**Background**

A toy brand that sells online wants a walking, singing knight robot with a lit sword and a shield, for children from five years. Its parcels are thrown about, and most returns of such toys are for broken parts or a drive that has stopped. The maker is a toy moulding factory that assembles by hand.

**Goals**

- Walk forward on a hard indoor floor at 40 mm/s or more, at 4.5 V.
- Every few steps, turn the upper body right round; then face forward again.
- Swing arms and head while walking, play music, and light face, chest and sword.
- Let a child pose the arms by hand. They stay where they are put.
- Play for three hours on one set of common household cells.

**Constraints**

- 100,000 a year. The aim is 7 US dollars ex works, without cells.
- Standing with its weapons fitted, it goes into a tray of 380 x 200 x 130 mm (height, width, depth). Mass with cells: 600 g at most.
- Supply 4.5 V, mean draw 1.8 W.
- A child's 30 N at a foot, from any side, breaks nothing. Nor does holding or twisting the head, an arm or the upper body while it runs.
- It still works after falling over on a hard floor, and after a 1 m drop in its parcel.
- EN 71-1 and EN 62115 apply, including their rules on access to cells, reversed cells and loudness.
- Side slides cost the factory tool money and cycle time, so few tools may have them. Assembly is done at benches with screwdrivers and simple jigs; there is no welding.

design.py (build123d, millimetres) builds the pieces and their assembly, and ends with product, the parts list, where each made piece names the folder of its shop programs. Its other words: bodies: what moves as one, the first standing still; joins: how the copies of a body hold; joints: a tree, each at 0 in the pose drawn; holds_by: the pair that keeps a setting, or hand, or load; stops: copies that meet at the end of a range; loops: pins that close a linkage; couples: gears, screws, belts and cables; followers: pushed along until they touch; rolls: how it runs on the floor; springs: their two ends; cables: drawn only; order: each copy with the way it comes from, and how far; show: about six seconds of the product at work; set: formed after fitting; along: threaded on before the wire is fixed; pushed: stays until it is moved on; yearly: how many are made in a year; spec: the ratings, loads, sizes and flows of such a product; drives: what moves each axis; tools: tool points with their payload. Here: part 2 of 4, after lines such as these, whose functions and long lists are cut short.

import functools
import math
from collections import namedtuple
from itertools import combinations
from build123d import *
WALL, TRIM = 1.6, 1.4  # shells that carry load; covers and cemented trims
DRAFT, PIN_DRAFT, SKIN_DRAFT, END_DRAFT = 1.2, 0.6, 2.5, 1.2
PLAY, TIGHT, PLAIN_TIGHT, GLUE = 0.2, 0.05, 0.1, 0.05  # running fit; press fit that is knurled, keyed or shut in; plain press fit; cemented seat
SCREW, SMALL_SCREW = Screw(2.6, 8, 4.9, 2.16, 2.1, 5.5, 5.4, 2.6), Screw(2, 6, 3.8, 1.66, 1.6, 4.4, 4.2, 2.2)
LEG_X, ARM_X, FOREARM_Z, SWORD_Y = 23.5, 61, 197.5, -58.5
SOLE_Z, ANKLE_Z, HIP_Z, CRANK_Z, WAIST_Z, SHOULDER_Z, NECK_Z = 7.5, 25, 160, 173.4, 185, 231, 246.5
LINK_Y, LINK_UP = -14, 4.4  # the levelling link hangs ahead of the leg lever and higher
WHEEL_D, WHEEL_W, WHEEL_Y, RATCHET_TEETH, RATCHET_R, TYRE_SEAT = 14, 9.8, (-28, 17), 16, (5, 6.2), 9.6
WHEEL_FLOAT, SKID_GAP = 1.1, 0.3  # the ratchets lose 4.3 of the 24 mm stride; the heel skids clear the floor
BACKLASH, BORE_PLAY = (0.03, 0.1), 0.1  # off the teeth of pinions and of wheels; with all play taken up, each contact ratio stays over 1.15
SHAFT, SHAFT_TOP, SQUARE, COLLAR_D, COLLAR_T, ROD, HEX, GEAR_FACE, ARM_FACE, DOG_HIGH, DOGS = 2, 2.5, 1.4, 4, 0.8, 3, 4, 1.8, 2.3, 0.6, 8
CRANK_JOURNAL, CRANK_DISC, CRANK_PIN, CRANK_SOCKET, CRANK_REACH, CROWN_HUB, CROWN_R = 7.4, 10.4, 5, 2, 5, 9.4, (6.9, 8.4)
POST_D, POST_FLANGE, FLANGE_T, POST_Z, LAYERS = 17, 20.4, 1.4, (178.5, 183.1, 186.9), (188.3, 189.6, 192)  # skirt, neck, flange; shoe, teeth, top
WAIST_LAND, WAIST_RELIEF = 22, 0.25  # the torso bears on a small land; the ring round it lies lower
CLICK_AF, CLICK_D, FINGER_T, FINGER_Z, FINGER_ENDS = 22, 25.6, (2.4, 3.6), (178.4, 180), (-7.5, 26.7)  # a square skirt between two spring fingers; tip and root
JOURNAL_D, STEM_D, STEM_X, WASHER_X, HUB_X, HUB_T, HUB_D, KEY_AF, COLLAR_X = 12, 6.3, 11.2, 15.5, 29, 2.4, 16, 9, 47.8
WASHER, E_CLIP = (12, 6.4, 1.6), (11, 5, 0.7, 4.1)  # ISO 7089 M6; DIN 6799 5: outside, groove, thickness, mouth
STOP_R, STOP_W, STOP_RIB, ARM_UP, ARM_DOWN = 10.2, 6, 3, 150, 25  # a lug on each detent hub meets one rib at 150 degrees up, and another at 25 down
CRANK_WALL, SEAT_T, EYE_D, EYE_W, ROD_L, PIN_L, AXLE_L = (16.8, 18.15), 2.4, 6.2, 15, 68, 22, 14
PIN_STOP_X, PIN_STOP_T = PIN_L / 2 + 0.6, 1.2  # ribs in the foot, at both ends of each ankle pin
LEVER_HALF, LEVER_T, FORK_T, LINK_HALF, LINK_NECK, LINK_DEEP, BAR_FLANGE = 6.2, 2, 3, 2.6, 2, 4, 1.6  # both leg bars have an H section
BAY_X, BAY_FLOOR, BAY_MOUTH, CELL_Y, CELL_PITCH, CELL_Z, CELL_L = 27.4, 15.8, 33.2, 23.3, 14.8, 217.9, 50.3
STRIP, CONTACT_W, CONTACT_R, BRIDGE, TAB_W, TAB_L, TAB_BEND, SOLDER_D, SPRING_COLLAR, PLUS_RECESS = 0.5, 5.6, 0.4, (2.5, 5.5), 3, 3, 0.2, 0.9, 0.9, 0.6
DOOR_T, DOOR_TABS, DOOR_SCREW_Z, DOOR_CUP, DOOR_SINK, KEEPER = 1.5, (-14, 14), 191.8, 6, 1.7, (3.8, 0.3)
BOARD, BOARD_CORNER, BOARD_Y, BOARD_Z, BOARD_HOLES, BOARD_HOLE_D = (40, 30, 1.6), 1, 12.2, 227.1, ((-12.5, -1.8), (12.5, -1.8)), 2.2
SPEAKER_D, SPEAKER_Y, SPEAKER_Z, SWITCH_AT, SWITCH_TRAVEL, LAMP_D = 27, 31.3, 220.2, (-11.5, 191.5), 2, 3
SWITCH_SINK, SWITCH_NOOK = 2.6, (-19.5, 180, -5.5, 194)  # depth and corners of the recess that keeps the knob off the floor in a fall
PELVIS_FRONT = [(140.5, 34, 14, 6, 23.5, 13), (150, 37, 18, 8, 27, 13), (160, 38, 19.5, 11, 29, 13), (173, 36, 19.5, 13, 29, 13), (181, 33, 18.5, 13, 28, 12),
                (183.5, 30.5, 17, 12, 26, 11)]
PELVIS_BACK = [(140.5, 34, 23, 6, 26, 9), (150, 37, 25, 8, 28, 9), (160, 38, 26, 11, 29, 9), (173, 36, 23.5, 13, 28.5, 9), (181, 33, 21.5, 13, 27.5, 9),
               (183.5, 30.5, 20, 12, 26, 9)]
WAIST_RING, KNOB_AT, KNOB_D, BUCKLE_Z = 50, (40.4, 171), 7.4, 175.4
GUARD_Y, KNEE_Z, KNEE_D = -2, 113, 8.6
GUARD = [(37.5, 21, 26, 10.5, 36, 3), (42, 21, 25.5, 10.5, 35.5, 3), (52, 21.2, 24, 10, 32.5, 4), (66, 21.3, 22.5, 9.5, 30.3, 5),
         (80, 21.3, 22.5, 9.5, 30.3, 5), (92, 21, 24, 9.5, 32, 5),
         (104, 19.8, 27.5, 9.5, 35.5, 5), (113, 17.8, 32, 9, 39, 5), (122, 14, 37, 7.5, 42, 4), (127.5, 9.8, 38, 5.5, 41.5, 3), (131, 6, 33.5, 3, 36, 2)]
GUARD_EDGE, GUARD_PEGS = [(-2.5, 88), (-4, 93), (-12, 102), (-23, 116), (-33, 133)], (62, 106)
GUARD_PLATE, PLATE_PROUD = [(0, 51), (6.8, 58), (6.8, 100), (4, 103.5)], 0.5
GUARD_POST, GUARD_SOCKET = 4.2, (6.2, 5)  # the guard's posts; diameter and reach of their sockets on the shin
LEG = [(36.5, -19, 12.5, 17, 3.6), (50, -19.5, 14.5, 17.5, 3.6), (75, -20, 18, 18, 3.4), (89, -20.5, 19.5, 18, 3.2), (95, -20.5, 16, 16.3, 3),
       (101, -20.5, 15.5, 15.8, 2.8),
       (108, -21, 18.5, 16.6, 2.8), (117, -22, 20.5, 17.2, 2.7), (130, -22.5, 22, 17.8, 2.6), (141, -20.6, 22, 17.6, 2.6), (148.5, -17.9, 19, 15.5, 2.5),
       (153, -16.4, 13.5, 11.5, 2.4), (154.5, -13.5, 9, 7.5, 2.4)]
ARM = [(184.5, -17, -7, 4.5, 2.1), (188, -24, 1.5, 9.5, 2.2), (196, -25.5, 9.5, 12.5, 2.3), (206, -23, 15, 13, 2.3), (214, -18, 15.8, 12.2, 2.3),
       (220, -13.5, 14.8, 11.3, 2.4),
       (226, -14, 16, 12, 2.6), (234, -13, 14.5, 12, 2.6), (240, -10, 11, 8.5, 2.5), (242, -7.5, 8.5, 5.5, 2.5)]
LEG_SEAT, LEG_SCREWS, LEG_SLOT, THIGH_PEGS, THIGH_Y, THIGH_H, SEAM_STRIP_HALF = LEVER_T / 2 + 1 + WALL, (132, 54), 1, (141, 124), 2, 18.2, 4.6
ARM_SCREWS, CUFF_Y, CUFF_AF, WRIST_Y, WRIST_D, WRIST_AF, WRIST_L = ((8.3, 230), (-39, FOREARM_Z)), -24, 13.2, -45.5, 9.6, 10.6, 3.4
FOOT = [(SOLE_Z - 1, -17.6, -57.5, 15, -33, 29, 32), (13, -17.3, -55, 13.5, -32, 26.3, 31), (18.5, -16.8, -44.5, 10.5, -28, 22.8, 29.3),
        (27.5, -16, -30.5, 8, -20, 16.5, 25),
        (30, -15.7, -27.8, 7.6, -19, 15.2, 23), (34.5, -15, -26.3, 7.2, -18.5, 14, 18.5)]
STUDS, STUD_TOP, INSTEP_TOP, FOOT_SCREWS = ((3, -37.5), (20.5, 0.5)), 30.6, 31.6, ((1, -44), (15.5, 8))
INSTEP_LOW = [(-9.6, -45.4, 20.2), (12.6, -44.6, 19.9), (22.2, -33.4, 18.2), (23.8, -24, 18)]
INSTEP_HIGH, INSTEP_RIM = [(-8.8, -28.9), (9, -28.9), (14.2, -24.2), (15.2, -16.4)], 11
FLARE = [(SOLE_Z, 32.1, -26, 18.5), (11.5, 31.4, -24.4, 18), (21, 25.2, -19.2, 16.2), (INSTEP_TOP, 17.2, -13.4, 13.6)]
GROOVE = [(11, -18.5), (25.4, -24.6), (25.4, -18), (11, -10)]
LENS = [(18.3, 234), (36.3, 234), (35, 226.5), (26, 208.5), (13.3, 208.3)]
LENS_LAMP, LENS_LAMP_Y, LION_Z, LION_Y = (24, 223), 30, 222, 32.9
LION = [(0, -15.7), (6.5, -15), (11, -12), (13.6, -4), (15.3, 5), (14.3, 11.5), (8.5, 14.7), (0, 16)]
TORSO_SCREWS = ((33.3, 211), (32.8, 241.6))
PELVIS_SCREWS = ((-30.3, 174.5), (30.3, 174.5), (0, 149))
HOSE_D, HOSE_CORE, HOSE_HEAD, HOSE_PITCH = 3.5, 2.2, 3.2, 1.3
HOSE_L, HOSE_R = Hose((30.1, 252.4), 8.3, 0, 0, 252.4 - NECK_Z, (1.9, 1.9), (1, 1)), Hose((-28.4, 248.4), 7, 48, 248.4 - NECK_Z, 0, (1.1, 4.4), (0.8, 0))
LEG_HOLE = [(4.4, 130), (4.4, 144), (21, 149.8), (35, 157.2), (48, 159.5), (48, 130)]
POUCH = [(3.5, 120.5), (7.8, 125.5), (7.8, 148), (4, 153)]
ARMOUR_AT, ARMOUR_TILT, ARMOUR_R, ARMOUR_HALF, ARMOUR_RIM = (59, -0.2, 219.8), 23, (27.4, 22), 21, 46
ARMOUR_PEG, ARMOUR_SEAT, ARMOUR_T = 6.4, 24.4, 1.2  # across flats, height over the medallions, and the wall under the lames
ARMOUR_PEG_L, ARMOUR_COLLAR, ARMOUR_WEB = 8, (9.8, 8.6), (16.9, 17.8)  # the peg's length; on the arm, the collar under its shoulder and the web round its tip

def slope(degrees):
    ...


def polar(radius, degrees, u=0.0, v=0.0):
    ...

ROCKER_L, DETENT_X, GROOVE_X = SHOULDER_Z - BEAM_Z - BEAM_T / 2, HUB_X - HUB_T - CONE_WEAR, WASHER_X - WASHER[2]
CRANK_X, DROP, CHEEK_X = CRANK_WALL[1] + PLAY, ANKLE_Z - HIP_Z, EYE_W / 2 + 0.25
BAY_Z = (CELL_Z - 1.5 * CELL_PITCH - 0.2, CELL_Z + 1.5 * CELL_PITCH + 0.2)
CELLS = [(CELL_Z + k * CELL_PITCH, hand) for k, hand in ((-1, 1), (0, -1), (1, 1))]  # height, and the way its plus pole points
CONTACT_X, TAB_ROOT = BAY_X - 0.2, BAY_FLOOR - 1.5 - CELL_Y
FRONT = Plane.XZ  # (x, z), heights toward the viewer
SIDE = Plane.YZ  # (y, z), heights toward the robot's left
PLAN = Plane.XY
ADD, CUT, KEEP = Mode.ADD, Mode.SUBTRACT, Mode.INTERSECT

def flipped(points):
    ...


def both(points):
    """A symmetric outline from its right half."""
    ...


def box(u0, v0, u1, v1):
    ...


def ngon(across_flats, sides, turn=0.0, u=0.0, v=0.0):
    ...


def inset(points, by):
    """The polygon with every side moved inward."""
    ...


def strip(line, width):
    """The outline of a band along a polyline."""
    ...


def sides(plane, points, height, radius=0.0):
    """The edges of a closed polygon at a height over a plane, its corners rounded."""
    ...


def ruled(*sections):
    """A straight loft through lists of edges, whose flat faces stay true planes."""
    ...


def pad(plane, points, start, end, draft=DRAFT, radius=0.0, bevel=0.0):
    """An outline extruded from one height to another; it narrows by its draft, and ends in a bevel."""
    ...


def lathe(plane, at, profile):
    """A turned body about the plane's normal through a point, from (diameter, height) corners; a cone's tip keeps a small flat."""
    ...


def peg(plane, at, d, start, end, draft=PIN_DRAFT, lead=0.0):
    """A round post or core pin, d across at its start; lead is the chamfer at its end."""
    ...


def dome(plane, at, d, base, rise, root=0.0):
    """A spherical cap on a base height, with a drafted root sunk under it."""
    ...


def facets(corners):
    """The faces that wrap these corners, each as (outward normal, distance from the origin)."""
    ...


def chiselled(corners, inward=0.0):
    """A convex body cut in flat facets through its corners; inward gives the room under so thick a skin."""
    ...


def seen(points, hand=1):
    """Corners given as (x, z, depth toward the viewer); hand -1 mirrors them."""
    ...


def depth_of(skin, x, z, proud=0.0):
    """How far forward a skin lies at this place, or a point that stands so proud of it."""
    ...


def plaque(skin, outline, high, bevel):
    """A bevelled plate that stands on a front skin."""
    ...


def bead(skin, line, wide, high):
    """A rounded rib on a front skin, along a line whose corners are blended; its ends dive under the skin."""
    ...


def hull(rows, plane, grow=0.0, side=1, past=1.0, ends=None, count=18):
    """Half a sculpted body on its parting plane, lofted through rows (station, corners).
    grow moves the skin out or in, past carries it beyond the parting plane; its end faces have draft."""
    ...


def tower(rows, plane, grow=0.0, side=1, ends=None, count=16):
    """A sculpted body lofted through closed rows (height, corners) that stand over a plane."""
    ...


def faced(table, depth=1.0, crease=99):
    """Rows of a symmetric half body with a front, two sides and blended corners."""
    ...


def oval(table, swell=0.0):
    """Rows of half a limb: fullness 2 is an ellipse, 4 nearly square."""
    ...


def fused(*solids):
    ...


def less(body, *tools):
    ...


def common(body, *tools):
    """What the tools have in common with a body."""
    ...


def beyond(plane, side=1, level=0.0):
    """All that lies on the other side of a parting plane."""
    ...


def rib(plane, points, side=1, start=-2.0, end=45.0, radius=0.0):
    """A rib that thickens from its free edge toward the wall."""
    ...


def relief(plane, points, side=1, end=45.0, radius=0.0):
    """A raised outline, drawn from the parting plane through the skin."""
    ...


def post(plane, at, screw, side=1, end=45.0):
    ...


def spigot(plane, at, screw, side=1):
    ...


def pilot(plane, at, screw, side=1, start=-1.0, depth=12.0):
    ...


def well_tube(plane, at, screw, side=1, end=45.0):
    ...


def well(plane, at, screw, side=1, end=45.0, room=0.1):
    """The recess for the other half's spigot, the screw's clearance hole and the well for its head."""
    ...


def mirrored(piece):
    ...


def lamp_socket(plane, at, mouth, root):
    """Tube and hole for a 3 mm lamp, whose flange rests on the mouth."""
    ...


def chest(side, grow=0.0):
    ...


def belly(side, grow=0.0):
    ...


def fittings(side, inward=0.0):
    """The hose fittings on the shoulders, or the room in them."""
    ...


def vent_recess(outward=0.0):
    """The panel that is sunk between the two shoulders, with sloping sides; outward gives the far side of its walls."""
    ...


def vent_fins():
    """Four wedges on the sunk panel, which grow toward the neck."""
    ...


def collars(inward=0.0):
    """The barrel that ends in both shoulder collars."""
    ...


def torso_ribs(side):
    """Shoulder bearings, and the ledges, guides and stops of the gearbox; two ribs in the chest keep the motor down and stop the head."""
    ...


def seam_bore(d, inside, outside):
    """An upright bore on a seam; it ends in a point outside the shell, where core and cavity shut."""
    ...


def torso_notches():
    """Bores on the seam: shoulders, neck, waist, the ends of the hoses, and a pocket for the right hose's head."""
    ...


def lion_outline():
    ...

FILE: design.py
def make_chest():
    screws = both(list(TORSO_SCREWS))
    rays = [[(a + 0.1, 193), (b, 193), (d, 203.5), (c + 0.1, 203.5)] for (a, c), (b, d) in (((2.2, 3.6), (3.8, 6.4)), ((3.8, 6.4), (5.5, 9.3)))]
    panels = [both([(2.2, 193), (3.6, 203.5)]), *rays, *map(flipped, rays), both([(13.3, 186), (15.3, 191.3), (10.8, 196.5), (6.2, 192)])]
    breastplate = both([(8.3, 204.6), (10.5, 208.2), (8, 211)])
    flanks = [[(17, 186), (21.5, 186), (26, 203.5), (21, 203.5)], box(25.5, 188.8, 37, 191), box(26.5, 193, 37, 195.2)]
    seat = (0, SPEAKER_Z)
    with BuildPart() as part:
        # Chest and belly, with raised panels under the lion, shoulder collars and hose fittings
        add([chest(1), belly(1)])
        add([common(belly(1, 0.6), *[relief(FRONT, p) for p in panels], *[relief(FRONT, q, radius=0.9) for p in flanks for q in (p, flipped(p))]), collars(),
             common(chest(1, 0.6), relief(FRONT, breastplate)), *fittings(1),
             dome(FRONT, (23.3, NECK_Z - 0.6), 8, 14, 3.9, 16)])
        # Lens seats, and the sunk vent panel with its fins
        add([less(fused(*[pad(FRONT, p, 15, 45, -DRAFT, 2.2) for p in (LENS, flipped(LENS))]), chest(1, -0.6)), less(vent_recess(), *vent_fins())], mode=CUT)
        # Ribs, the arms' stops, screw posts and the speaker's ring stand in the hollow
        stops = [rib(FRONT, box(s * (HUB_X - HUB_T + 0.2), SHOULDER_Z - STOP_RIB / 2, s * (HUB_X + 1.3), SHOULDER_Z + STOP_RIB / 2), 1, HUB_D / 2 + 0.3)
                 for s in (1, -1)]
        inside = [*torso_ribs(1), *stops, vent_recess(WALL), *[post(FRONT, at, SCREW) for at in screws], rib(FRONT, inset(lion_outline(), -1.2), 1, SPEAKER_Y),
                  less(peg(FRONT, seat, SPEAKER_D + 2.8, SPEAKER_Y - 2.6, 45, -PIN_DRAFT), peg(FRONT, seat, SPEAKER_D + 0.15, 20, SPEAKER_Y, 0))]
        add(beyond(FRONT), mode=CUT)
        add(less(fused(chest(1, -WALL), belly(1, -WALL), collars(WALL), *fittings(1, WALL)), *inside), mode=CUT)
        # Seat of the lion, sound hole and lamp holes
        add([pad(FRONT, inset(lion_outline(), -0.1), LION_Y, 45, -DRAFT), peg(FRONT, seat, SPEAKER_D - 5, 30, 34, 0), *torso_notches(),
             *[peg(FRONT, at, LAMP_D + 2.7, 30, 40, 0) for at in both([LENS_LAMP])]], mode=CUT)
        add([spigot(FRONT, at, SCREW) for at in screws])
        add([pilot(FRONT, at, SCREW, depth=20) for at in screws], mode=CUT)
    return part.part


def battery_box(inward=0.0):
    """The battery box that stands out of the back."""
    return pad(FRONT, inset(box(-BAY_X - 2.4, 187, BAY_X + 2.4, BAY_Z[1] + 3.4), inward), 2, inward - BAY_MOUTH, PIN_DRAFT, 3 - inward)


def bay(outward=0.0):
    return pad(FRONT, inset(box(-BAY_X, BAY_Z[0], BAY_X, BAY_Z[1]), -outward), -BAY_MOUTH - 1, outward - BAY_FLOOR, PIN_DRAFT)


def tab_ways():
    """Channels behind the rim of the bay, which take the door's tabs; they widen by 3 degrees into the bay."""
    tip, root = DOOR_T - BAY_MOUTH, -10
    lean = (root - tip) * slope(3)
    return [ruled(sides(FRONT, box(x - 3.1 - lean, BAY_Z[1] - 0.3 - lean, x + 3.1 + lean, BAY_Z[1] + 1.9), root),
                  sides(FRONT, box(x - 3.1, BAY_Z[1] - 0.3, x + 3.1, BAY_Z[1] + 1.68), tip)) for x in DOOR_TABS]


def contact_tabs():
    return [(s * (CONTACT_X - STRIP / 2), CELL_Z + k * CELL_PITCH) for s in (1, -1) for k in (-1, 0, 1)]


def door_tongue():
    return box(-4, DOOR_SCREW_Z - 3.4, 4, BAY_Z[0] + 3)


def switch_nook(outward=0.0):
    """The switch's recess, which is open below for the fingertip; outward gives the far side of its walls."""
    return pad(FRONT, inset(box(*SWITCH_NOOK), -outward), SWITCH_SINK + outward - BAY_MOUTH, -40, -DRAFT, 1)


def make_back():
    screws, (sx, sz) = both(list(TORSO_SCREWS)), SWITCH_AT
    board, door_screw, cup_floor = [(x, BOARD_Z + y) for x, y in BOARD_HOLES], (0, DOOR_SCREW_Z), BAY_MOUTH - DOOR_T - DOOR_SINK
    _, stop = polar(STOP_R, ARM_DOWN + math.degrees(math.asin(STOP_W / 2 / STOP_R)), 0, SHOULDER_Z)
    with BuildPart() as part:
        add([chest(-1), belly(-1)])
        add([battery_box(), collars(), *fittings(-1)])
        # What stands in the hollow: ribs, screw wells, the bay, the arms' lower stops, board posts, and the switch's recess and cheeks
        inside = [*torso_ribs(-1), *[well_tube(FRONT, at, SCREW, -1) for at in screws], bay(1.5),
                  *[rib(FRONT, box(s * (HUB_X - HUB_T + 0.2), stop, s * (HUB_X + 1.3), stop + STOP_RIB), -1, 5, BAY_FLOOR) for s in (1, -1)],
                  rib(FRONT, box(-BAY_X - 1.2, BAY_Z[1] + 1, BAY_X + 1.2, BAY_Z[1] + 3), -1, 22),
                  *[rib(FRONT, box(s * (BAY_X + 0.5), 221.7, s * (HUB_X + 1.3), BAY_Z[1] + 1.2), -1, BAY_FLOOR - 1.3) for s in (1, -1)],
                  *[peg(FRONT, at, SMALL_SCREW.boss, -BOARD_Y, -16, -PIN_DRAFT) for at in board],
                  rib(FRONT, inset(door_tongue(), -1), -1, BAY_MOUTH - DOOR_T - 1.5), rib(FRONT, box(-2.1, 188, 2.1, BAY_Z[0] - 1), -1, 25 - DOOR_SINK),
                  peg(FRONT, door_screw, DOOR_CUP + 2.4, 1.3 - cup_floor, -33, -PIN_DRAFT),
                  switch_nook(WALL), *[rib(FRONT, box(sx + s * 4.45, 188, sx + s * 5.6, 195), -1, 27.5 - SWITCH_SINK) for s in (1, -1)],
                  *[rib(FRONT, box(s * 28.5, TORSO_SCREWS[0][1] - 2.4, s * 46, TORSO_SCREWS[0][1] + 2.4), -1, 3) for s in (1, -1)]]
        add(beyond(FRONT, -1), mode=CUT)
        add(less(fused(chest(-1, -WALL), belly(-1, -WALL), battery_box(WALL), collars(WALL), *fittings(-1, WALL)), *inside), mode=CUT)
        # The bay, with dividers between the cells and ledges for the door
        dividers = [pad(FRONT, box(1.5 - BAY_X, z - 0.6, BAY_X - 1.5, z + 0.6), -15, -20.2, PIN_DRAFT)
                    for z in (CELL_Z - CELL_PITCH / 2, CELL_Z + CELL_PITCH / 2)]
        ledges = [pad(FRONT, box(s * (BAY_X - 1.3), z - 1.6, s * (BAY_X + 1), z + 1.6), -15, DOOR_T - BAY_MOUTH, PIN_DRAFT) for s in (1, -1)
                  for z in (BAY_Z[0] - 0.3, BAY_Z[1] + 0.3)]
        # Each plus plate lies between two shoulders, which keep the flat end of a reversed cell off it
        shoulders = [pad(FRONT, box(hand * (CONTACT_X - STRIP - PLUS_RECESS - 0.1), z + s * (CONTACT_W / 2 + 0.1), hand * (BAY_X + 1), z + s * (CONTACT_W / 2 + 1.9)),
                         -15, 0.2 - CELL_Y - BRIDGE[0], PIN_DRAFT) for z, hand in CELLS for s in (1, -1)]
        add(less(bay(), *dividers, *ledges, *shoulders, *[peg(FRONT, at, 4, -15, -18.2) for at in board]), mode=CUT)
        add([notch.mirror(FRONT) for notch in torso_notches()], mode=CUT)
        # The first spigot locates the back; the other three have room for the shrinkage of both mouldings
        add([well(FRONT, at, SCREW, -1, room=0.5 if k else 0.1) for k, at in enumerate(screws)], mode=CUT)
        # Door seat, switch recess and window, screw holes and contact slots
        add([*tab_ways(), pad(FRONT, door_tongue(), DOOR_T - BAY_MOUTH, -40, -DRAFT, 1.5), switch_nook(),
             pad(FRONT, box(sx - 2.2, sz - 1.2, sx + 2.2, sz + 1.2), SWITCH_SINK - 30, -35, 0), peg(FRONT, door_screw, DOOR_CUP + PLAY, -cup_floor, -33, -DRAFT),
             peg(FRONT, door_screw, KEEPER[0] + PLAY, KEEPER[1] + 0.1 - cup_floor, -31, 0),
             pilot(FRONT, door_screw, SMALL_SCREW, 1, KEEPER[1] + 0.1 - cup_floor, DOOR_SINK - 26),
             *[pilot(FRONT, at, SMALL_SCREW, -1, BOARD_Y, 17.2) for at in board],
             *[pad(FRONT, box(x - STRIP / 2, z - (TAB_W - PLAIN_TIGHT) / 2, x + STRIP / 2, z + (TAB_W - PLAIN_TIGHT) / 2), -13, -BAY_FLOOR - 0.5, 0) for x,
               z in contact_tabs()]], mode=CUT)
    return part.part


def make_battery_door():
    inner, clear = BAY_MOUTH - DOOR_T, SMALL_SCREW.d + 0.3
    with BuildPart() as part:
        add([pad(FRONT, p, -inner, -BAY_MOUTH, DRAFT, r) for p,
             r in ((inset(box(-BAY_X, BAY_Z[0], BAY_X, BAY_Z[1]), 0.25), 0.6), (inset(door_tongue(), 0.2), 1.5))])
        # Two tabs that hook behind the rim, and a finger grip
        add([pad(SIDE, [(inner + 0.3, BAY_Z[1] - 2.6), (inner - 1.2, BAY_Z[1] - 2), (inner - 1.2, BAY_Z[1] + 1.2), (inner - 0.1, BAY_Z[1] + 1.4),
                        (inner - 0.1, BAY_Z[1] - 0.3), (inner + 0.3, BAY_Z[1] - 0.3)], x - 2.8, x + 2.8, 0) for x in DOOR_TABS])
        add([pad(FRONT, box(-9, z, 9, z + 1), 0.2 - BAY_MOUTH, -BAY_MOUTH - 0.4, 10, 0.4) for z in (200, 202.5, 205)])
        add([pad(FRONT, box(x - 0.6, BAY_Z[0] + 2, x + 0.6, BAY_Z[1] - 4), -inner, -CELL_Y - 7.3, 3) for x in (-19, 19)])  # ribs that keep the cells down
        # The screw's head lies sunk in a cup
        add(peg(FRONT, (0, DOOR_SCREW_Z), DOOR_CUP, -inner, DOOR_SINK - inner, 2))
        add(lathe(FRONT, (0, DOOR_SCREW_Z), [(clear, -28), (clear, DOOR_SINK - BAY_MOUTH), (SMALL_SCREW.well, DOOR_SINK - BAY_MOUTH),
                                             (SMALL_SCREW.well + 0.1, -34)]), mode=CUT)
    return part.part


@functools.cache
def make_left_lens():
    """A stepped window that follows the chest, with a lamp socket behind it."""
    tube, hole = lamp_socket(FRONT, LENS_LAMP, LENS_LAMP_Y, 38)
    with BuildPart() as part:
        add([common(chest(1, 0.7), pad(FRONT, inset(LENS, -0.15), 20, 45, PIN_DRAFT, 2.2)),
             common(chest(1, 1.2), pad(FRONT, inset(LENS, 1.2), 20, 45, PIN_DRAFT, 1.5))])
        add(less(chest(1, GLUE - 0.6), tube), mode=CUT)
        add(hole, mode=CUT)
    return part.part


def make_right_lens():
    return mirrored(make_left_lens())


# The lion's left half, with z from its middle. The mound that it is carved on, in corners (x, z, depth):
LION_MOUND = [(0, 12, 44), (5.5, 11, 43.4), (10.3, 5, 42), (9.4, -4, 41.6), (5, -10, 41.4), (0, -11, 41.6), (4, 7, 45.8), (4, -4.5, 45.2)]
# Locks of the mane and eyes as (x, z of the root, x, z of the tip, width, height)
LION_LOCKS = [(0, 5.4, 0, 16.3, 5, 2.7), (0.7, 6, 5, 15.6, 4.8, 2.5), (2.4, 7.4, 9, 14.4, 4.2, 2.2), (6.6, 7.6, 13.6, 12.2, 5.8, 2.8), (6.6, 7, 15.3, 6.4, 4.6, 2.7),
              (6.4, 6.8, 14.4, -1.2, 4.2, 2.1), (7.6, -1.6, 12.2, -9, 6.4, 1.2), (5.8, -5, 9.2, -13.2, 4.8, 1.3), (9.8, 4.2, 2.6, 1.9, 2.6, 1.7)]
# Outline and crest (x, z, depth) of the two halves of the brow, the eyelid and the cheek; then of muzzle, nose and chin
LION_PAIRS = [([(-1, 3.4), (5.8, 6), (5.6, 9.4), (-1, 7)], [(-0.2, 4.7, 48.6), (5, 7.2, 47.9), (4.9, 8, 47.6), (-0.2, 5.5, 48.4)]),
              ([(4, 6.2), (10.4, 3.4), (10.8, 5.4), (4.8, 9.2)], [(5.2, 7.5, 47.6), (9.6, 4.8, 44.3)]),
              ([(-0.6, 1.6), (6.4, 3.5), (9.6, 3), (5.4, 6.3), (-0.6, 4.2)], [(0.4, 2.9, 48.3), (5.3, 4.8, 47.2)]),
              ([(3, 1.6), (10.6, 3.1), (11.2, -0.6), (8.8, -4.4), (4, -4.6)], [(4.8, 0.4, 47.5), (9.3, 1.7, 45), (9.3, -0.8, 44.9), (6.3, -2.8, 46.2)])]
LION_SNOUT = [([(3.4, 3.8), (6.2, -1.5), (6, -4.7)], [(2.2, 1.8, 49), (4.2, -1.5, 49.2), (4, -3.7, 48.9), (0, -3.5, 49.9)]),
              ([(4.2, 3.4), (4.2, -0.4), (1.4, -3.2)], [(2.5, 2, 50.6), (2.7, 0.6, 51), (0.5, -1.4, 50.8)]),
              ([(5.7, -4.9), (5.5, -9), (2.8, -11.4)], [(3.9, -7.7, 47.3), (2, -9.6, 46.2)])]
LION_WALL, LION_MOUTH, LION_HOLES = 1.5, box(-2.8, -5.7, 2.8, -4.5), [(0, -13.3, 1.8), (4.3, -12.2, 1.8), (6.6, 9.6, 1.6), (7, -5.2, 1.3)]


def lion_mound():
    rim = [(x, z, depth + 0.06 * z) for by, depth in ((-1.2, 26), (-0.8, 36)) for x, z in inset(both(LION), by)]
    return tuple(seen([(x, LION_Z + z, depth) for x, z, depth in (*rim, *both(LION_MOUND))]))


def on_mound(x, z, high):
    return x, z, high + min((d - n.X * x - n.Z * (LION_Z + z)) / -n.Y for n, d in facets(lion_mound()) if n.Y < -0.1)


def carving(outline, crest, hand=1):
    """A faceted feature that rises from an outline in the mound to its crest."""
    return chiselled(seen([(x, LION_Z + z, depth) for x, z, depth in (*(on_mound(*p, -0.5) for p in outline), *crest)], hand))


def lock(x0, z0, x1, z1, wide, high):
    """Outline and crest of a lock, which swells from a pointed root to a blunt tip."""
    way = complex(x1 - x0, z1 - z0)
    at = lambda t, u: ((p := complex(x0, z0) + way * (t + 1j * u * wide / abs(way))).real, p.imag)
    return ([at(t, s * u) for t, u in ((0, 0.1), (0.68, 0.5), (1, 0.28)) for s in (1, -1)],
            [on_mound(*at(t, u), h * high) for t, u, h in ((0.2, 0, 0.55), (0.66, 0.13, 1), (0.66, -0.13, 1), (0.9, 0, 0.85))])

def lion_room(inward=LION_WALL):
    snout = [(x, LION_Z + z, depth) for x, z, depth in both([(4, -3.4, 42), (3.4, 2.8, 42), (2.3, -2.2, 47.1), (1.8, 1.2, 47.1)])]
    return common(fused(chiselled(lion_mound(), inward), chiselled(seen(snout), inward - LION_WALL)), pad(FRONT, inset(lion_outline(), inward), 30, 52, DRAFT, 3))


def make_lion():
    with BuildPart() as part:
        # Mane, brows, eyes and cheeks; muzzle, nose, chin and four teeth
        add(chiselled(lion_mound()))
        add([carving(*lock(*row), hand) for row in LION_LOCKS for hand in (1, -1) if row[0] or hand > 0])
        add([*[carving(*pair, hand) for pair in LION_PAIRS for hand in (1, -1)], *[carving(both(outline), both(crest)) for outline, crest in LION_SNOUT]])
        add([pad(FRONT, box(x - 0.95, LION_Z - 7.9, x + 0.95, LION_Z - 5.9), 44.5, 47.9, 2, bevel=0.55) for x in (-2.25, -0.75, 0.75, 2.25)])
        add(pad(FRONT, lion_outline(), LION_Y, 54, 2, 4), mode=KEEP)
        add(lion_room(), mode=CUT)
        # The mouth and seven holes let the sound out
        add([pad(FRONT, [(x, LION_Z + z) for x, z in LION_MOUTH], 40, 52, -PIN_DRAFT, 0.5),
             *[peg(FRONT, (x, LION_Z + z), d, 34, 52, -PIN_DRAFT) for x, z, d in both(LION_HOLES)]], mode=CUT)
    return part.part


def hose_length(hose):
    return math.radians(180 - hose.end) * hose.radius


def along(hose, s):
    """The plane across a hose, so far from the start of its bend."""
    turn = 180 - math.degrees(min(max(s, 0), hose_length(hose)) / hose.radius)
    (x, z), way = polar(hose.radius, turn, *hose.centre), Vector(math.sin(math.radians(turn)), 0, -math.cos(math.radians(turn)))
    return Plane(Vector(x, 0, z) + way * (min(s, 0) + max(s - hose_length(hose), 0)), x_dir=(0, 1, 0), z_dir=way)


def hose_ends(hose):
    """The planes at which it enters the torso, looking inward."""
    first = along(hose, -hose.lead_in)
    return Plane(first.origin, x_dir=(0, 1, 0), z_dir=-first.z_dir), along(hose, hose_length(hose) + hose.lead_out)


def ribbed(hose):
    """A ribbed arch, whose necks are shut in between chest and back; the upright ones have heads."""
    first, last = 0.9 - hose.lead_in, hose_length(hose) + hose.lead_out - 0.9
    count = round((last - first) / HOSE_PITCH)
    rib_profile = [(HOSE_CORE - 0.3, -0.85), (HOSE_D, -0.2), (HOSE_D, 0.2), (HOSE_CORE - 0.3, 0.85)]
    with BuildPart() as part:
        add([lathe(along(hose, first + (last - first) * k / count), (0, 0), rib_profile) for k in range(count + 1)])
        add([lathe(end, (0, 0), [(HOSE_CORE, -0.7), (HOSE_CORE, neck), *[(HOSE_HEAD, neck), (HOSE_HEAD, neck + head)] * bool(head)])
             for end, neck, head in zip(hose_ends(hose), hose.necks, hose.heads)])
    return part.part


def make_left_hose():
    return ribbed(HOSE_L)


def make_right_hose():
    return ribbed(HOSE_R)


# ---------------------------------------------------------------- pelvis
@functools.cache
def pelvis(side, grow=0.0):
    return hull(faced(PELVIS_FRONT if side > 0 else PELVIS_BACK), FRONT, grow, side, count=16)


def turntable(inward=0.0):
    """The raised ring under the torso, and the land round its bore on which the torso rests; their tops fall away from the seam."""
    roof = lambda drop: [pad(FRONT, box(-40, 170, 40, WAIST_Z - 0.05 - 0.9 * inward - drop), 0, side * 30, PIN_DRAFT) for side in (1, -1)]
    steps = ((WAIST_RING - 2 * inward, WAIST_RELIEF), (WAIST_LAND + 4 * inward, 0))
    return fused(*[common(peg(PLAN, (0, 0), d, 180, WAIST_Z + 1, 0), *roof(drop)) for d, drop in steps])


def leg_holes(side):
    return [pad(FRONT, points, -2 * side, 34 * side, 4.5) for points in (LEG_HOLE, flipped(LEG_HOLE))]


def hip_seats():
    """Where the two walls lie that flank the hip eyes."""
    return (LEG_X - CHEEK_X - SEAT_T, LEG_X - CHEEK_X), (LEG_X + CHEEK_X, LEG_X + CHEEK_X + SEAT_T)


def pelvis_ribs(side):
    """Bearing walls for the crank, seats for both rods with a tie between them, and stops for the rods' ends."""
    (inner, outer), low, high = hip_seats(), HIP_Z - 4.4, HIP_Z + LINK_UP + EYE_D / 2 + 0.45
    walls = [(CRANK_WALL[0], high, CRANK_WALL[1], 184), (inner[0], low, inner[1], high + 0.4), (outer[0], low, outer[1], 173),
             *[(outer[1] - 1, z - 0.6, 40, z + 0.6) for z in (HIP_Z, HIP_Z + LINK_UP)]]
    return [*[rib(FRONT, box(s * x0, z0, s * x1, z1), side) for s in (1, -1) for x0, z0, x1, z1 in walls],
            *[rib(FRONT, box(s * (inner[0] + 0.5), high + 0.1, s * (CRANK_WALL[0] + 0.5), high + 2.4), side, CROWN_HUB / 2 + 0.6) for s in (1, -1)]]


def waist_fingers():
    """Two tapered springs from the front wall hold the waist gear by its flats, and take the jolt as a spin starts; a held torso clicks it on by quarter turns."""
    face = CLICK_AF / 2 + 0.18
    section = lambda s, thick, at: inset(box(s * face, FINGER_Z[0], s * (face + thick), FINGER_Z[1]), (FINGER_ENDS[0] - at) * slope(PIN_DRAFT))
    return [ruled(*[sides(FRONT, section(s, thick, at), at) for thick, at in zip(FINGER_T, FINGER_ENDS)]) for s in (1, -1)]


def pelvis_notches():
    return [seam_bore(POST_D + 0.1, 182, WAIST_Z + 0.3), peg(SIDE, (0, CRANK_Z), CRANK_JOURNAL + PLAY, -20, 20, 0),
            peg(SIDE, (0, HIP_Z), ROD + 0.05, -ROD_L / 2 - 0.2, ROD_L / 2 + 0.2, 0)]


def knobs(side):
    """On each hip a plate, a bar across it, and a ball that stands on the bar."""
    (x, z), parts = KNOB_AT, []
    plate = [(34, 162.4, -1), (38.7, 162.8, -1), (37.1, 175.4, -1), (33, 176.6, -1), (34, 162.7, 14), (38.3, 163.1, 12.4), (36.7, 175.1, 12.4), (33, 176.3, 14)]
    bar = [(35, z + u * h, depth) for u in (1, -1) for h, depth in ((4.2, -1), (3.8, 10.5))]
    bar += [(w - 0.12 * u * h, z + u * h, depth) for u in (1, -1) for w, h, depth in ((39, 2.2, -1), (38.7, 1.9, 8.6))]
    for s in (1, -1):
        parts += [chiselled(seen([(u, v, side * depth) for u, v, depth in corners], s)) for corners in (plate, bar)]
        parts.append(Solid.make_sphere(KNOB_D / 2, Plane((s * (x + 0.6), 0, z), x_dir=(-s, 0, 0), z_dir=(0, 1, 0))))
    return parts


def leg_rims(side):
    """The raised borders of the leg openings."""
    rim = [(9.4, 140), (9.4, 148.6), (20.2, 152.4), (34.2, 159.8), (42, 161.1), (42, 140)]
    return [relief(FRONT, points, side) for points in (rim, flipped(rim))]


def make_pelvis_front():
    skin = pelvis(1)
    apron = [(3.6, 142), (5.4, 150), (11.5, 159.5), (15.4, 167), (16.8, 174.2), (21, 174.2), (30.5, 174.2)]
    border = [(7.2, 147), (9.4, 152), (14.4, 159), (18, 165.5)]
    strap, buckle = [(6.6, 169.6), (10.4, 170), (13.4, 180.6), (9.2, 180.6), (6.8, 175)], both([(3.8, 169), (5.6, 171), (5.8, 181)])
    pipe = [(21.6, 165), (21.6, 159.5), (19.8, 155.8), (16.2, 154), (11.6, 153.4)]
    beads = [(a[0] + (b[0] - a[0]) * k / n, a[1] + (b[1] - a[1]) * k / n) for a, b, n in zip(pipe, pipe[1:], (3, 2, 2, 3)) for k in range(n)]
    louvres = [*[[(-19, z), (-35, z)] for z in (164.6, 169.2)], *[[(25.6, z), (35, z)] for z in (162.8, 166.4, 170)]]
    with BuildPart() as part:
        add([skin, turntable()])
        # Rims of the leg openings, side knobs, and the apron's two borders and crossbar
        add([common(pelvis(1, 0.7), *leg_rims(1)), *knobs(1)])
        add([bead(skin, line, wide, high) for path, wide, high in ((apron, 2.8, 1.6), (border, 2, 1.3)) for line in (path, flipped(path))])
        add(bead(skin, [(-5.2, 150), (5.2, 150)], 1.6, 0.9))
        # Louvres, straps and buckle
        add([*[bead(skin, line, 3.3, 1.9) for line in louvres], *[plaque(skin, p, 1.3, 0.8) for p in (strap, flipped(strap))], plaque(skin, buckle, 1.4, 0.7)])
        add(peg(FRONT, (0, BUCKLE_Z), 9, 28, 31.2, 8))
        # A beaded pipe on the left, and a key on the right
        add([*[dome(FRONT, at, 2.9, depth_of(skin, *at) + 0.5, 1.2, 1.8) for at in beads], lathe(FRONT, (21.6, 168), [(5, 24), (4.8, 27.4), (3, 27.7), (2.6, 28.5)])])
        add([bead(skin, [(-23.2, 163), (-19.6, 156.6)], 2.2, 1.6), peg(FRONT, (-18.4, 155), 6.2, 23, 26.9, 3, 0.5)])
        add(peg(FRONT, (-18.4, 155), 3.6, 27.4, 25.8, 8), mode=CUT)
        # The buckle's rosette
        add([peg(FRONT, (0, BUCKLE_Z), 2.4, 32, 30.2, 8),
             *[pad(FRONT, strip([polar(r, 36 * k, 0, BUCKLE_Z) for r in (2, 3.5)], 0.7), 32, 30.7, 3) for k in range(10)]], mode=CUT)
        add(beyond(FRONT), mode=CUT)
        # Hollowed round bearing walls and screw posts
        add(less(fused(pelvis(1, -WALL), turntable(WALL)), *pelvis_ribs(1), *[post(FRONT, at, SCREW) for at in PELVIS_SCREWS]), mode=CUT)
        z, half = HIP_Z + LINK_UP, ROD / 2 + 0.02 + (2 - LINK_Y) * slope(PIN_DRAFT)
        rod_slot = pad(FRONT, box(-ROD_L / 2 - 0.35, z - half, ROD_L / 2 + 0.35, z + half), -2, ROD / 2 + 0.03 - LINK_Y, PIN_DRAFT)
        add([*leg_holes(1), *pelvis_notches(), rod_slot], mode=CUT)
        add([*[spigot(FRONT, at, SCREW) for at in PELVIS_SCREWS], *waist_fingers()])
        add([pilot(FRONT, at, SCREW, depth=16) for at in PELVIS_SCREWS], mode=CUT)
    return part.part


def make_pelvis_back():
    z = HIP_Z + LINK_UP
    with BuildPart() as part:
        add([pelvis(-1), turntable()])
        add([common(pelvis(-1, 0.7), *leg_rims(-1), relief(FRONT, both([(5, 156), (12, 178)]), -1, radius=0.5)), *knobs(-1)])
        add(beyond(FRONT, -1), mode=CUT)
        add(less(fused(pelvis(-1, -WALL), turntable(WALL)), *pelvis_ribs(-1), *[well_tube(FRONT, at, SCREW, -1) for at in PELVIS_SCREWS]), mode=CUT)
        add([*leg_holes(-1), *pelvis_notches(), *[well(FRONT, at, SCREW, -1) for at in PELVIS_SCREWS]], mode=CUT)
        # Tongues that shut the link rod into its slots
        add([pad(FRONT, box(s * a, z - 1.5, s * b, z + 1.5), -0.5, -LINK_Y - ROD / 2 - 0.03, PIN_DRAFT) for s in (1, -1) for a, b in hip_seats()])
    return part.part


# ---------------------------------------------------------------- legs and feet
@functools.cache
def leg(side, grow=0.0, open_by=0.0):
    return hull(oval(LEG), SIDE, grow, side, ends=(open_by, grow), count=30)


def guard_socket(z):
    """A socket on the shin's seam, for a post of the guard."""
    wide, reach = GUARD_SOCKET
    return lathe(FRONT, (0, z), [(wide, -leg_front(z) - 3), (wide, reach - leg_front(z) - 0.2), (GUARD_POST, reach - leg_front(z))])


def guard_seat(z):
    """The stepped bore for a post of the guard and its peg, with a lead-in."""
    step, mouth, d = 0.3 - leg_front(z), GUARD_SOCKET[1] - leg_front(z), GUARD_POST + GLUE
    wide = d + 2 * (mouth - step) * slope(PIN_DRAFT)
    return lathe(FRONT, (0, z), [(3.2 + GLUE, 16), (3.2 + GLUE, step), (d, step), (wide, mouth - 0.3), (wide + 0.8, mouth + 0.1), (0, mouth + 1)])


def leg_notches():
    """The way out for lever and link, and the seats of the shin guard's pegs."""
    way = both([(0, LINK_Y - LINK_NECK - 0.9), (LINK_DEEP + 0.4, LINK_Y - LINK_NECK - 0.6), (LINK_DEEP + 0.6, -LEVER_HALF - 0.7),
                (EYE_W / 2 - 0.1, -LEVER_HALF - 0.4), (EYE_W / 2 - 0.1, LEVER_HALF + 0.4), (0, LEVER_HALF + 0.95)])
    # Their faces lean by 4 degrees or more where core and cavity shut on each other
    roof = [pad(SIDE, box(LINK_Y - 8, 140, LEVER_HALF + 3, 160), 0, s * EYE_W, 5) for s in (1, -1)]
    return [common(pad(PLAN, way, 141, 162, 0), *roof), *[pad(SIDE, box(LINK_Y - 6.4, 149.1, LINK_Y, 160), 0, s * (LINK_DEEP + 0.4), 5) for s in (1, -1)],
            *map(guard_seat, GUARD_PEGS)]


def leg_half(side):
    """side 1 is the outer half, -1 the inner, from which the screws go in."""
    bands = [*[box(-30, z, 30, z + 1.2) for z in (94.5, 97.3, 100.1)], strip([(30, 88), (15.5, 88), (12, 85), (12, 80)], 2)]
    seam_strip, step = [(-17, 117), (-23.5, 117), (-24.2, 130), (-23.2, 138.6), (-17, 138.6)], [(-15, 127.6), (-22.9, 127.6), (-22.7, 133), (-15, 133)]
    with BuildPart() as part:
        add(leg(side))
        # Knee bellows, calf plate, panel line and thigh band
        line = [(-6, 103), (-6, 128)] if side > 0 else [(-11, 103), (-11, 115), (-6, 120), (-6, 128)]
        add(common(leg(side, 0.6), *[relief(SIDE, p, side, 22) for p in (*bands, strip(line, 1), box(-30, 127.9, 30, 129))]))
        # An upright strip stands on the front seam, with a lower step and a rivet on its outer side
        add(pad(SIDE, seam_strip, -side, side * SEAM_STRIP_HALF, 2, bevel=0.5))
        if side > 0:
            add([pad(SIDE, step, 3, 8.6, 5, bevel=0.4), peg(SIDE, (-18, 138), 2, 6, 11.6, 3, 0.3)])
        if side > 0:
            add([peg(SIDE, (THIGH_Y, z), 7, THIGH_H, 14, -3) for z in THIGH_PEGS])
        add([guard_socket(z) for z in GUARD_PEGS])
        # Two bosses clamp the leg lever's web; their spigots pass through it and find the inner half
        bosses = [peg(SIDE, (0, z), 7.4 if side > 0 else SCREW.well + 2.6, side * LEVER_T / 2, side * 22, -PIN_DRAFT) for z in LEG_SCREWS]
        add([*leg_notches(), beyond(SIDE, side)], mode=CUT)
        add(less(leg(side, -TRIM, 1), *bosses), mode=CUT)
        # The seam strip is cored from behind
        add(pad(SIDE, inset(seam_strip, TRIM), -side, side * (SEAM_STRIP_HALF - TRIM), 2), mode=CUT)
        if side > 0:
            add([peg(SIDE, (0, z), SCREW.boss, 2, -LEVER_T / 2 - 0.9, 0, 0.3) for z in LEG_SCREWS])
            add([*[pilot(SIDE, (0, z), SCREW, 1, -LEVER_T / 2 - 0.9, 15) for z in LEG_SCREWS],
                 *[peg(SIDE, (THIGH_Y, z), 3.6 + GLUE, 20, 15, 0) for z in THIGH_PEGS]], mode=CUT)
        else:
            seat, clear = SCREW.boss + 0.1, SCREW.d + 0.3
            add([lathe(SIDE, (0, z), [(seat, 0), (seat, WALL - LEG_SEAT), (clear, WALL - LEG_SEAT), (clear, -LEG_SEAT), (SCREW.well, -LEG_SEAT), (SCREW.well + 0.45, -22)])
                 for z in LEG_SCREWS], mode=CUT)
    return part.part


@functools.cache
def make_left_leg_outer():
    return leg_half(1)


@functools.cache
def make_left_leg_inner():
    return leg_half(-1)


def make_right_leg_outer():
    return mirrored(make_left_leg_outer())


def make_right_leg_inner():
    return mirrored(make_left_leg_inner())


GUARD_PLANE = FRONT.offset(-GUARD_Y)


@functools.cache
def guard(grow=0.0, open_by=0.0):
    return hull(faced(GUARD, crease=4), GUARD_PLANE, grow, ends=(open_by, grow), count=24)


def behind_guard(ahead=0.0):
    edge = [(y - ahead, z) for y, z in GUARD_EDGE]
    return pad(SIDE, [(edge[0][0], -20), *edge, (edge[-1][0], 180), (60, 180), (60, -20)], -60, 60, 0)


def leg_front(z):
    (z0, y0, *_), (z1, y1, *_) = next((a, b) for a, b in zip(LEG, LEG[1:]) if b[0] > z)
    return y0 + (y1 - y0) * (z - z0) / (z1 - z0)


def guard_cores(wider=0.0):
    """The hollows that keep the wall even behind the emblem plate and the knee boss."""
    return [common(guard(PLATE_PROUD - TRIM + wider), pad(FRONT, inset(both(GUARD_PLATE), 0.8 - wider), 20, 48, PIN_DRAFT, 1)),
            dome(FRONT, (0, KNEE_Z), KNEE_D - 2 * (TRIM - wider), 42.1 + wider, 1, 6)]


def make_shin_guard():
    plate = both(GUARD_PLATE)
    louvres = [box(10.4, 64 + 2.6 * k, 12.6 + 3.6 * math.sin(math.pi * (k + 0.7) / 10.4), 65.4 + 2.6 * k) for k in range(10)]
    with BuildPart() as part:
        add(guard())
        # Emblem plate, knee boss and two rows of louvres
        add([common(guard(PLATE_PROUD), pad(FRONT, plate, 20, 48, PIN_DRAFT, 1.5)), common(guard(0.8), peg(FRONT, (0, KNEE_Z), 12, 30, 48)),
             dome(FRONT, (0, KNEE_Z), KNEE_D, 42.6, 1.9, 4)])
        add(less(fused(*[pad(FRONT, q, 20, 40, -PIN_DRAFT) for p in louvres for q in (p, flipped(p))]), guard(-0.6)), mode=CUT)
        # Hollowed round two pegs, and cored behind plate and knee boss
        add([less(fused(guard(-TRIM, 1), *guard_cores()), *[peg(FRONT, (0, z), GUARD_POST, 0.3 - leg_front(z), 45, -PIN_DRAFT) for z in GUARD_PEGS]), behind_guard()], mode=CUT)
        add([peg(FRONT, (0, z), 3.2, 1 - leg_front(z), -leg_front(z) - 2, 0, 0.3) for z in GUARD_PEGS])
    return part.part


def thigh_pegs(side, root):
    return [lathe(SIDE, (THIGH_Y, z), [(4.6, side * root), (4.4, 0), (3.6, 0), (3.6, -side * 2), (3, -side * 2.4)]) for z in THIGH_PEGS]


def about_thigh(half):
    return [(THIGH_Y + y, z) for y, z in both(half)]


def pistol_room():
    return fused(pad(SIDE, about_thigh([(4, 119), (4, 146)]), 1, -6.2, 2), peg(SIDE, (THIGH_Y, 146.7), 9.8, 1, -7.6, 2),
                 pad(SIDE, ngon(8.4, 6, 30, THIGH_Y, 114.5), 1, -8.2, 2),
                 pad(SIDE, about_thigh([(8, 123), (12, 141)]), 1, -2.2, 2))


def make_pistol():
    wings = about_thigh([(5, 122), (7, 120.5), (9.8, 122), (14.5, 141.5), (9, 145), (5, 143)])
    with BuildPart() as part:
        # Wings, barrel, round head and hexagon muzzle
        add([pad(SIDE, wings, 0, -3.8, 2, bevel=0.8), pad(SIDE, about_thigh([(5.7, 118), (5.7, 146)]), 0, -8, 2, bevel=1.2),
             lathe(SIDE, (THIGH_Y, 146.7), [(13, 0), (12.5, -8.2), (11, -9.3)]), pad(SIDE, ngon(11.6, 6, 30, THIGH_Y, 114.5), 0, -11, 2, bevel=2.6)])
        add([dome(SIDE, (THIGH_Y, 146.7), 7, -9.3, -1.6, 0.5),
             *[pad(SIDE, box(THIGH_Y + s * 7.3, 126, THIGH_Y + s * 9.8, 140), -3, -5.4, 4, 1.1) for s in (1, -1)],
             *[pad(SIDE, box(THIGH_Y - 2.8, z, THIGH_Y + 2.8, z + 1.2), -7.5, -8.5, 8) for z in (123.5, 127, 131.5, 134.5, 137.5)]])
        # Cored back and two pegs
        add(pistol_room(), mode=CUT)
        add(thigh_pegs(-1, 7.7))
    return part.part


def pouch_room():
    return fused(pad(SIDE, inset(about_thigh(POUCH), WALL), -1, 5.9, 2), pad(SIDE, about_thigh([(11, 128.5), (11, 141.5)]), -1, 2, 2))


def make_pouch():
    with BuildPart() as part:
        add([pad(SIDE, about_thigh(POUCH), 0, 8.2, 2, bevel=0.6), pad(SIDE, about_thigh([(12.6, 127), (12.6, 143)]), 0, 3.6, 2, bevel=0.5)])
        # Sunk panel with keys and a button; zigzag ribs on the wings
        add(pad(SIDE, inset(about_thigh(POUCH), 2.1), 9, 7.3, 5), mode=CUT)
        add([*[pad(SIDE, box(THIGH_Y + s * 0.7, z, THIGH_Y + s * 4.4, z + 2.4), 7, 8.1, 6, 0.5) for s in (1, -1) for z in (134, 137.4, 140.8, 144.2)],
             dome(SIDE, (THIGH_Y, 128.5), 7, 7.7, 0.8, 0.6),
             *[pad(SIDE, strip([(THIGH_Y + s * (9.2 + 1.6 * (k % 2)), 129 + 2.4 * k) for k in range(6)], 0.9), 3, 4, 4) for s in (1, -1)]])
        # Cored back and two pegs
        add(pouch_room(), mode=CUT)
        add(thigh_pegs(1, 6.3))
    return part.part


def foot_rows(table):
    def corners(inner, toe, toe_x, ball, outer, heel):
        cap = [(inner, 1.3), (inner, 0.5), (0.8 * inner + 0.2 * toe_x, 0.06), ((inner + toe_x) / 2, -0.05), (toe_x - 1, 0.04),
               (0.3 * toe_x + 0.7 * outer, 0.45), (outer - 0.8, 1.1)]
        return (*((x, toe + back * (ball - toe), 0) for x, back in cap), (outer, heel - 10, 8), (0.45 * outer, heel, 8), (inner, heel, 10))
    return tuple((z, corners(*size)) for z, *size in table)


@functools.cache
def foot(grow=0.0):
    return tower(foot_rows(FOOT), PLAN, grow, ends=(0.1 * grow, grow))


def cheeks(y0, y1, start, end, inner=WHEEL_W / 2 + 0.15, thick=1.45):
    """A pair of walls that flank a wheel or an ankle eye."""
    return [pad(PLAN, box(s * inner, y0, s * (inner + thick), y1), start, end, -PIN_DRAFT) for s in (1, -1)]


ANKLES = ((0, ANKLE_Z), (LINK_Y, ANKLE_Z + LINK_UP))
AXLE_TOP = WHEEL_D / 2 + SHAFT / 2 + 0.03


def ankle_seats():
    return [peg(SIDE, at, ROD + BORE_PLAY, -PIN_L / 2 - 0.3, PIN_L / 2 + 0.3, 0) for at in ANKLES]


@functools.cache
def make_left_foot():
    catch_y, catch_z = polar(RATCHET_R[0] + 0.4, 20, WHEEL_FLOAT, WHEEL_D / 2)
    with BuildPart() as part:
        add(foot())
        # Cheeks over axles and ankle pins, stops at the pins' ends, a catch ahead of each wheel, and screw posts
        inside = [*[w for y in WHEEL_Y for w in cheeks(y - 4.5, y + 3, AXLE_TOP, 40)], *[w for y, z in ANKLES for w in cheeks(y - 3.4, y + 3.4, z, 40, CHEEK_X, SEAT_T)],
                  *[w for y, z in ANKLES for w in cheeks(y - PIN_STOP_T / 2, y + PIN_STOP_T / 2, z - ROD / 2, 40, PIN_STOP_X, PIN_L / 2)],
                  *[pad(PLAN, box(-1.2, y - catch_y - 1.8, 1.2, y - catch_y), catch_z, 40, -PIN_DRAFT) for y in WHEEL_Y],
                  *[post(PLAN.offset(SOLE_Z), at, SCREW) for at in FOOT_SCREWS]]
        add(less(foot(-WALL), *inside), mode=CUT)
        add([pad(PLAN, box(-EYE_W / 2 - 0.1, LINK_Y - 4.2, EYE_W / 2 + 0.1, LEVER_HALF + 0.6), 31, 36, 0, 0.4), *ankle_seats(), beyond(PLAN, 1, SOLE_Z)],
            mode=CUT)
        add([spigot(PLAN.offset(SOLE_Z), at, SCREW) for at in FOOT_SCREWS])
        add([pilot(PLAN.offset(SOLE_Z), at, SCREW, depth=depth) for at, depth in zip(FOOT_SCREWS, (7, 14))], mode=CUT)
    return part.part


def make_right_foot():
    return mirrored(make_left_foot())


def stud_cores(wider=0.0):
    return [peg(PLAN, at, 4.4 + wider, 10, STUD_TOP - WALL + wider / 2, DRAFT) for at in STUDS]


def instep_blocks():
    """The corners of the instep plate, and of the flare."""
    edge = [(-10.3, -46.2), (13, -45.4), (23, -33.7), (24.6, -23.2)]
    plate = [*INSTEP_LOW, *((x, y, INSTEP_TOP) for x, y in INSTEP_HIGH), *((x, y, z - 1) for (x, y), (_, _, z) in zip(edge, INSTEP_LOW)),
             *((x, y, INSTEP_RIM) for x, y in (*inset(edge, -0.15), (-10.4, -19.6), (12, -15.3), (15.6, -15.9))), (-9.8, -20, INSTEP_TOP), (12, -15.8, INSTEP_TOP)]
    flare = [(x - inward, y, z) for z, x, front, rear in FLARE
             for inward, y in ((0, front + 3), (0.7, front + 1), (2.4, front), (8, front + 0.4), (0, rear - 1.4), (1.4, rear), (8, rear))]
    return plate, flare


def instep_rooms(skin=TRIM):
    """The hollows under plate and flare, which are open toward the sole."""
    plate, flare = instep_blocks()
    return [chiselled([*corners, *((1.005 * x, 1.005 * y, rim - 5) for x, y, z in corners if z == rim)], skin)
            for corners, rim in ((plate, INSTEP_RIM), (flare, SOLE_Z))]


@functools.cache
def make_left_instep():
    """A faceted instep plate and an outer flare, parted by a groove, with a cored stud on each."""
    with BuildPart() as part:
        add([*map(chiselled, instep_blocks()), common(foot(1), pad(PLAN, GROOVE, INSTEP_RIM, INSTEP_TOP, DRAFT))])
        add([lathe(PLAN, at, [(7.4, 14), (7, STUD_TOP - 1.2), (5.6, STUD_TOP - 1), (5.4, STUD_TOP)]) for at in STUDS])
        add([foot(GLUE), *stud_cores(), *instep_rooms()], mode=CUT)
    return part.part


def make_right_instep():
    return mirrored(make_left_instep())


@functools.cache
def sole(inward=0.0):
    _, *size = FOOT[0]
    row = lambda z, by: (z, *(v - math.copysign(by, v) for v in size))
    return tower(foot_rows([row(1.5 + inward, 2.2 + 0.3 * inward), row(3.8 + 0.7 * inward, 0.3 + inward), row(SOLE_Z + 1 + 0.1 * inward, inward)]), PLAN,
                 count=7)


def wheel_windows(start, end):
    return [pad(PLAN, box(-WHEEL_W / 2 - 0.1, y - WHEEL_FLOAT - 6.6, WHEEL_W / 2 + 0.1, y + 6.6), start, end, 0, 0.5) for y in WHEEL_Y]


@functools.cache
def make_left_sole():
    seam, heel, (_, outer, front, rear) = PLAN.offset(SOLE_Z), FOOT[0][6], FLARE[0]
    with BuildPart() as part:
        add([sole(), pad(PLAN, [(24, front), (outer - 1.6, front), (outer, front + 3), (outer, rear), (24, rear)], SOLE_Z + 0.5, 2.2, 3, 1.5, 1.4)])
        # The heel skid keeps it upright on a 10 degree slope
        add(pad(PLAN, box(-6, heel - 2, 5, heel - 0.45), 5, SKID_GAP, DRAFT, 0.5))
        add(less(sole(WALL), *[well_tube(seam, at, SCREW, -1, 10) for at in FOOT_SCREWS]), mode=CUT)
        add(beyond(PLAN, -1, -SOLE_Z), mode=CUT)
        add([*[w for y in WHEEL_Y for w in cheeks(y - 5.5, y + 4, AXLE_TOP - 0.05, 2.5)],
             *[w for y, z in ANKLES for w in cheeks(y - 3.4, y + 3.4, z, 2.5, CHEEK_X, SEAT_T)]])
        # A web ties each pair of ankle cheeks
        add([pad(PLAN, box(-CHEEK_X - 0.5, y - 0.5, CHEEK_X + 0.5, y + 0.5), z - EYE_D / 2 - 0.6, 2.5, -PIN_DRAFT) for y, z in ANKLES])
        # The axles float fore and aft in slots, whose ends are shut
        add([pad(PLAN, box(s * 6, y - WHEEL_FLOAT - 2.1, s * (AXLE_L / 2 + 1.3), y + 2.1), SOLE_Z + 0.3, 2.5, -PIN_DRAFT) for y in WHEEL_Y for s in (1, -1)])
        slots = [pad(SIDE, box(y - WHEEL_FLOAT - SHAFT / 2, AXLE_TOP - SHAFT - 0.2, y + SHAFT / 2, 10), -AXLE_L / 2 - PLAY, AXLE_L / 2 + PLAY, 0)
                 for y in WHEEL_Y]
        add([*wheel_windows(0, 4), *slots, *ankle_seats(), *[well(seam, at, SCREW, -1, 10) for at in FOOT_SCREWS]], mode=CUT)
    return part.part


def make_right_sole():
    return mirrored(make_left_sole())


# ---------------------------------------------------------------- arms and weapons
@functools.cache
def arm(side, grow=0.0):
    return hull(oval(ARM), SIDE, grow, side, count=20)

def forearm(inward=0.0):
    """The stub inside the cuff, with the flange of the wrist."""
    flange = WRIST_L - WRIST_Y
    if inward:
        steps = [(0, 14), (21 - 2 * inward, 19), (21 - 2 * inward, 27), (16.6 - 2 * inward, 41.5), (WRIST_D - 1.8 * inward, 43), (WRIST_D - 1.8 * inward, 52)]
    else:
        steps = [(0, 12), (21, 18), (21, 27), (16, 43.5), (WRIST_D, 43.8), (WRIST_D, flange - 0.1), (CUFF_AF - 0.2, flange), (CUFF_AF - 0.2, flange + 1.2),
                 (0, flange + 1.6)]
    return lathe(FRONT, (0, FOREARM_Z), steps)


def spindle():
    """Shoulder, journal, hexagon and stem of the inner arm half; the stem has a groove for a DIN 6799 clip."""
    at, h = (0, SHOULDER_Z), lambda x: x - ARM_X
    root, groove, wide = HUB_X - HUB_T, E_CLIP[1], E_CLIP[2] + 0.05
    d = STEM_D - 2 * (root - GROOVE_X) * slope(PIN_DRAFT)
    stem = [(STEM_D, root), (d, GROOVE_X), (groove, GROOVE_X), (groove, GROOVE_X - wide), (d, GROOVE_X - wide), (d - 0.04, STEM_X + 0.3), (d - 0.6, STEM_X)]
    return [peg(SIDE, at, 17, h(COLLAR_X + 0.4), -6, -3), peg(SIDE, at, JOURNAL_D, h(COLLAR_X + 0.4), h(HUB_X)),
            pad(SIDE, ngon(KEY_AF, 6, 0, *at), h(HUB_X), h(root), 0, bevel=0.3), lathe(SIDE, at, [(d, h(x)) for d, x in stem])]


def spindle_bore(wider=0.0):
    return lathe(SIDE, (0, SHOULDER_Z), [(9 + wider, -5), (8.3 + wider, HUB_X + 2 - ARM_X - wider / 2), (3.4 + wider, HUB_X + 1 - ARM_X - wider / 2),
                                         (3.05 + wider, STEM_X - 0.5 - ARM_X)])


ARMOUR_PLACE = Pos(0, *ARMOUR_AT[1:]) * Rot(X=-ARMOUR_TILT)


def armour_seat():
    return pad(PLAN, ngon(ARMOUR_PEG + GLUE, 6, 30), ARMOUR_SEAT + 0.5, ARMOUR_SEAT - ARMOUR_PEG_L - PLAY, PIN_DRAFT).moved(ARMOUR_PLACE)


def armour_holds(side):
    """The collar on which the armour's peg seats, and the web that takes its tip."""
    half, (low, high) = ARMOUR_COLLAR[0] / 2, ARMOUR_WEB
    collar = pad(SIDE, box(-half, high, half, ARMOUR_SEAT), -side, side * ARMOUR_COLLAR[1] / 2, PIN_DRAFT, 0.6)
    return collar.moved(ARMOUR_PLACE), rib(SIDE, box(-half + 0.2, low, 3 * half, high), side, end=16).moved(ARMOUR_PLACE)


def arm_half(side):
    """side 1 is the outer half; the inner one carries the hollow spindle."""
    muscles = [[(-7, 203), (3.5, 196), (11.5, 205), (11, 217), (0, 219)], [(-15, 212), (-9, 205), (-3, 217), (-9, 219)],
               [(-21, 191), (-6.5, 188.5), (0.5, 194), (-11, 202), (-21, 204)]]
    collar, web = armour_holds(side)
    with BuildPart() as part:
        # Upper arm, forearm stub, and the hexagons that clock the cuff and the fist
        add([arm(side), forearm(), common(pad(FRONT, ngon(CUFF_AF, 6, 30, 0, FOREARM_Z), 43, 47, 0),
                                          lathe(FRONT, (0, FOREARM_Z), [(18, 42), (18, -0.2 - WRIST_Y), (0, 0.1 - WRIST_Y)]))])
        add(pad(FRONT, ngon(WRIST_AF, 6, 30, 0, FOREARM_Z), 44, WRIST_L + 0.5 - WRIST_Y, 0))
        add(common(arm(side, 0.7), *[relief(SIDE, p, side, 16, 4) for p in muscles], relief(SIDE, box(-20, 221.5, 20, 224), side, 16)))
        add(collar)
        if side < 0:
            add(spindle())
        add(beyond(SIDE, side), mode=CUT)
        # Hollowed round the armour's web and two screws
        add(less(fused(arm(side, -WALL), forearm(WALL)), web, *[(well_tube if side > 0 else post)(SIDE, at, SMALL_SCREW, side, 16) for at in ARM_SCREWS]), mode=CUT)
        add(armour_seat(), mode=CUT)
        if side > 0:
            add([well(SIDE, at, SMALL_SCREW, 1, 16) for at in ARM_SCREWS], mode=CUT)
        else:
            add([spigot(SIDE, at, SMALL_SCREW, -1) for at in ARM_SCREWS])
            add([spindle_bore(), *[pilot(SIDE, at, SMALL_SCREW, -1, depth=6) for at in ARM_SCREWS]], mode=CUT)
    return part.part


@functools.cache
def make_left_arm_outer():
    return arm_half(1)


@functools.cache
def make_left_arm_inner():
    return arm_half(-1)


def make_right_arm_outer():
    return mirrored(make_left_arm_outer())


def make_right_arm_inner():
    return mirrored(make_left_arm_inner())


def driver_hole(reach=16):
    return peg(SIDE, (ARM_SCREWS[1][0] - CUFF_Y, 0), 4.6, 5, reach, -PIN_DRAFT)
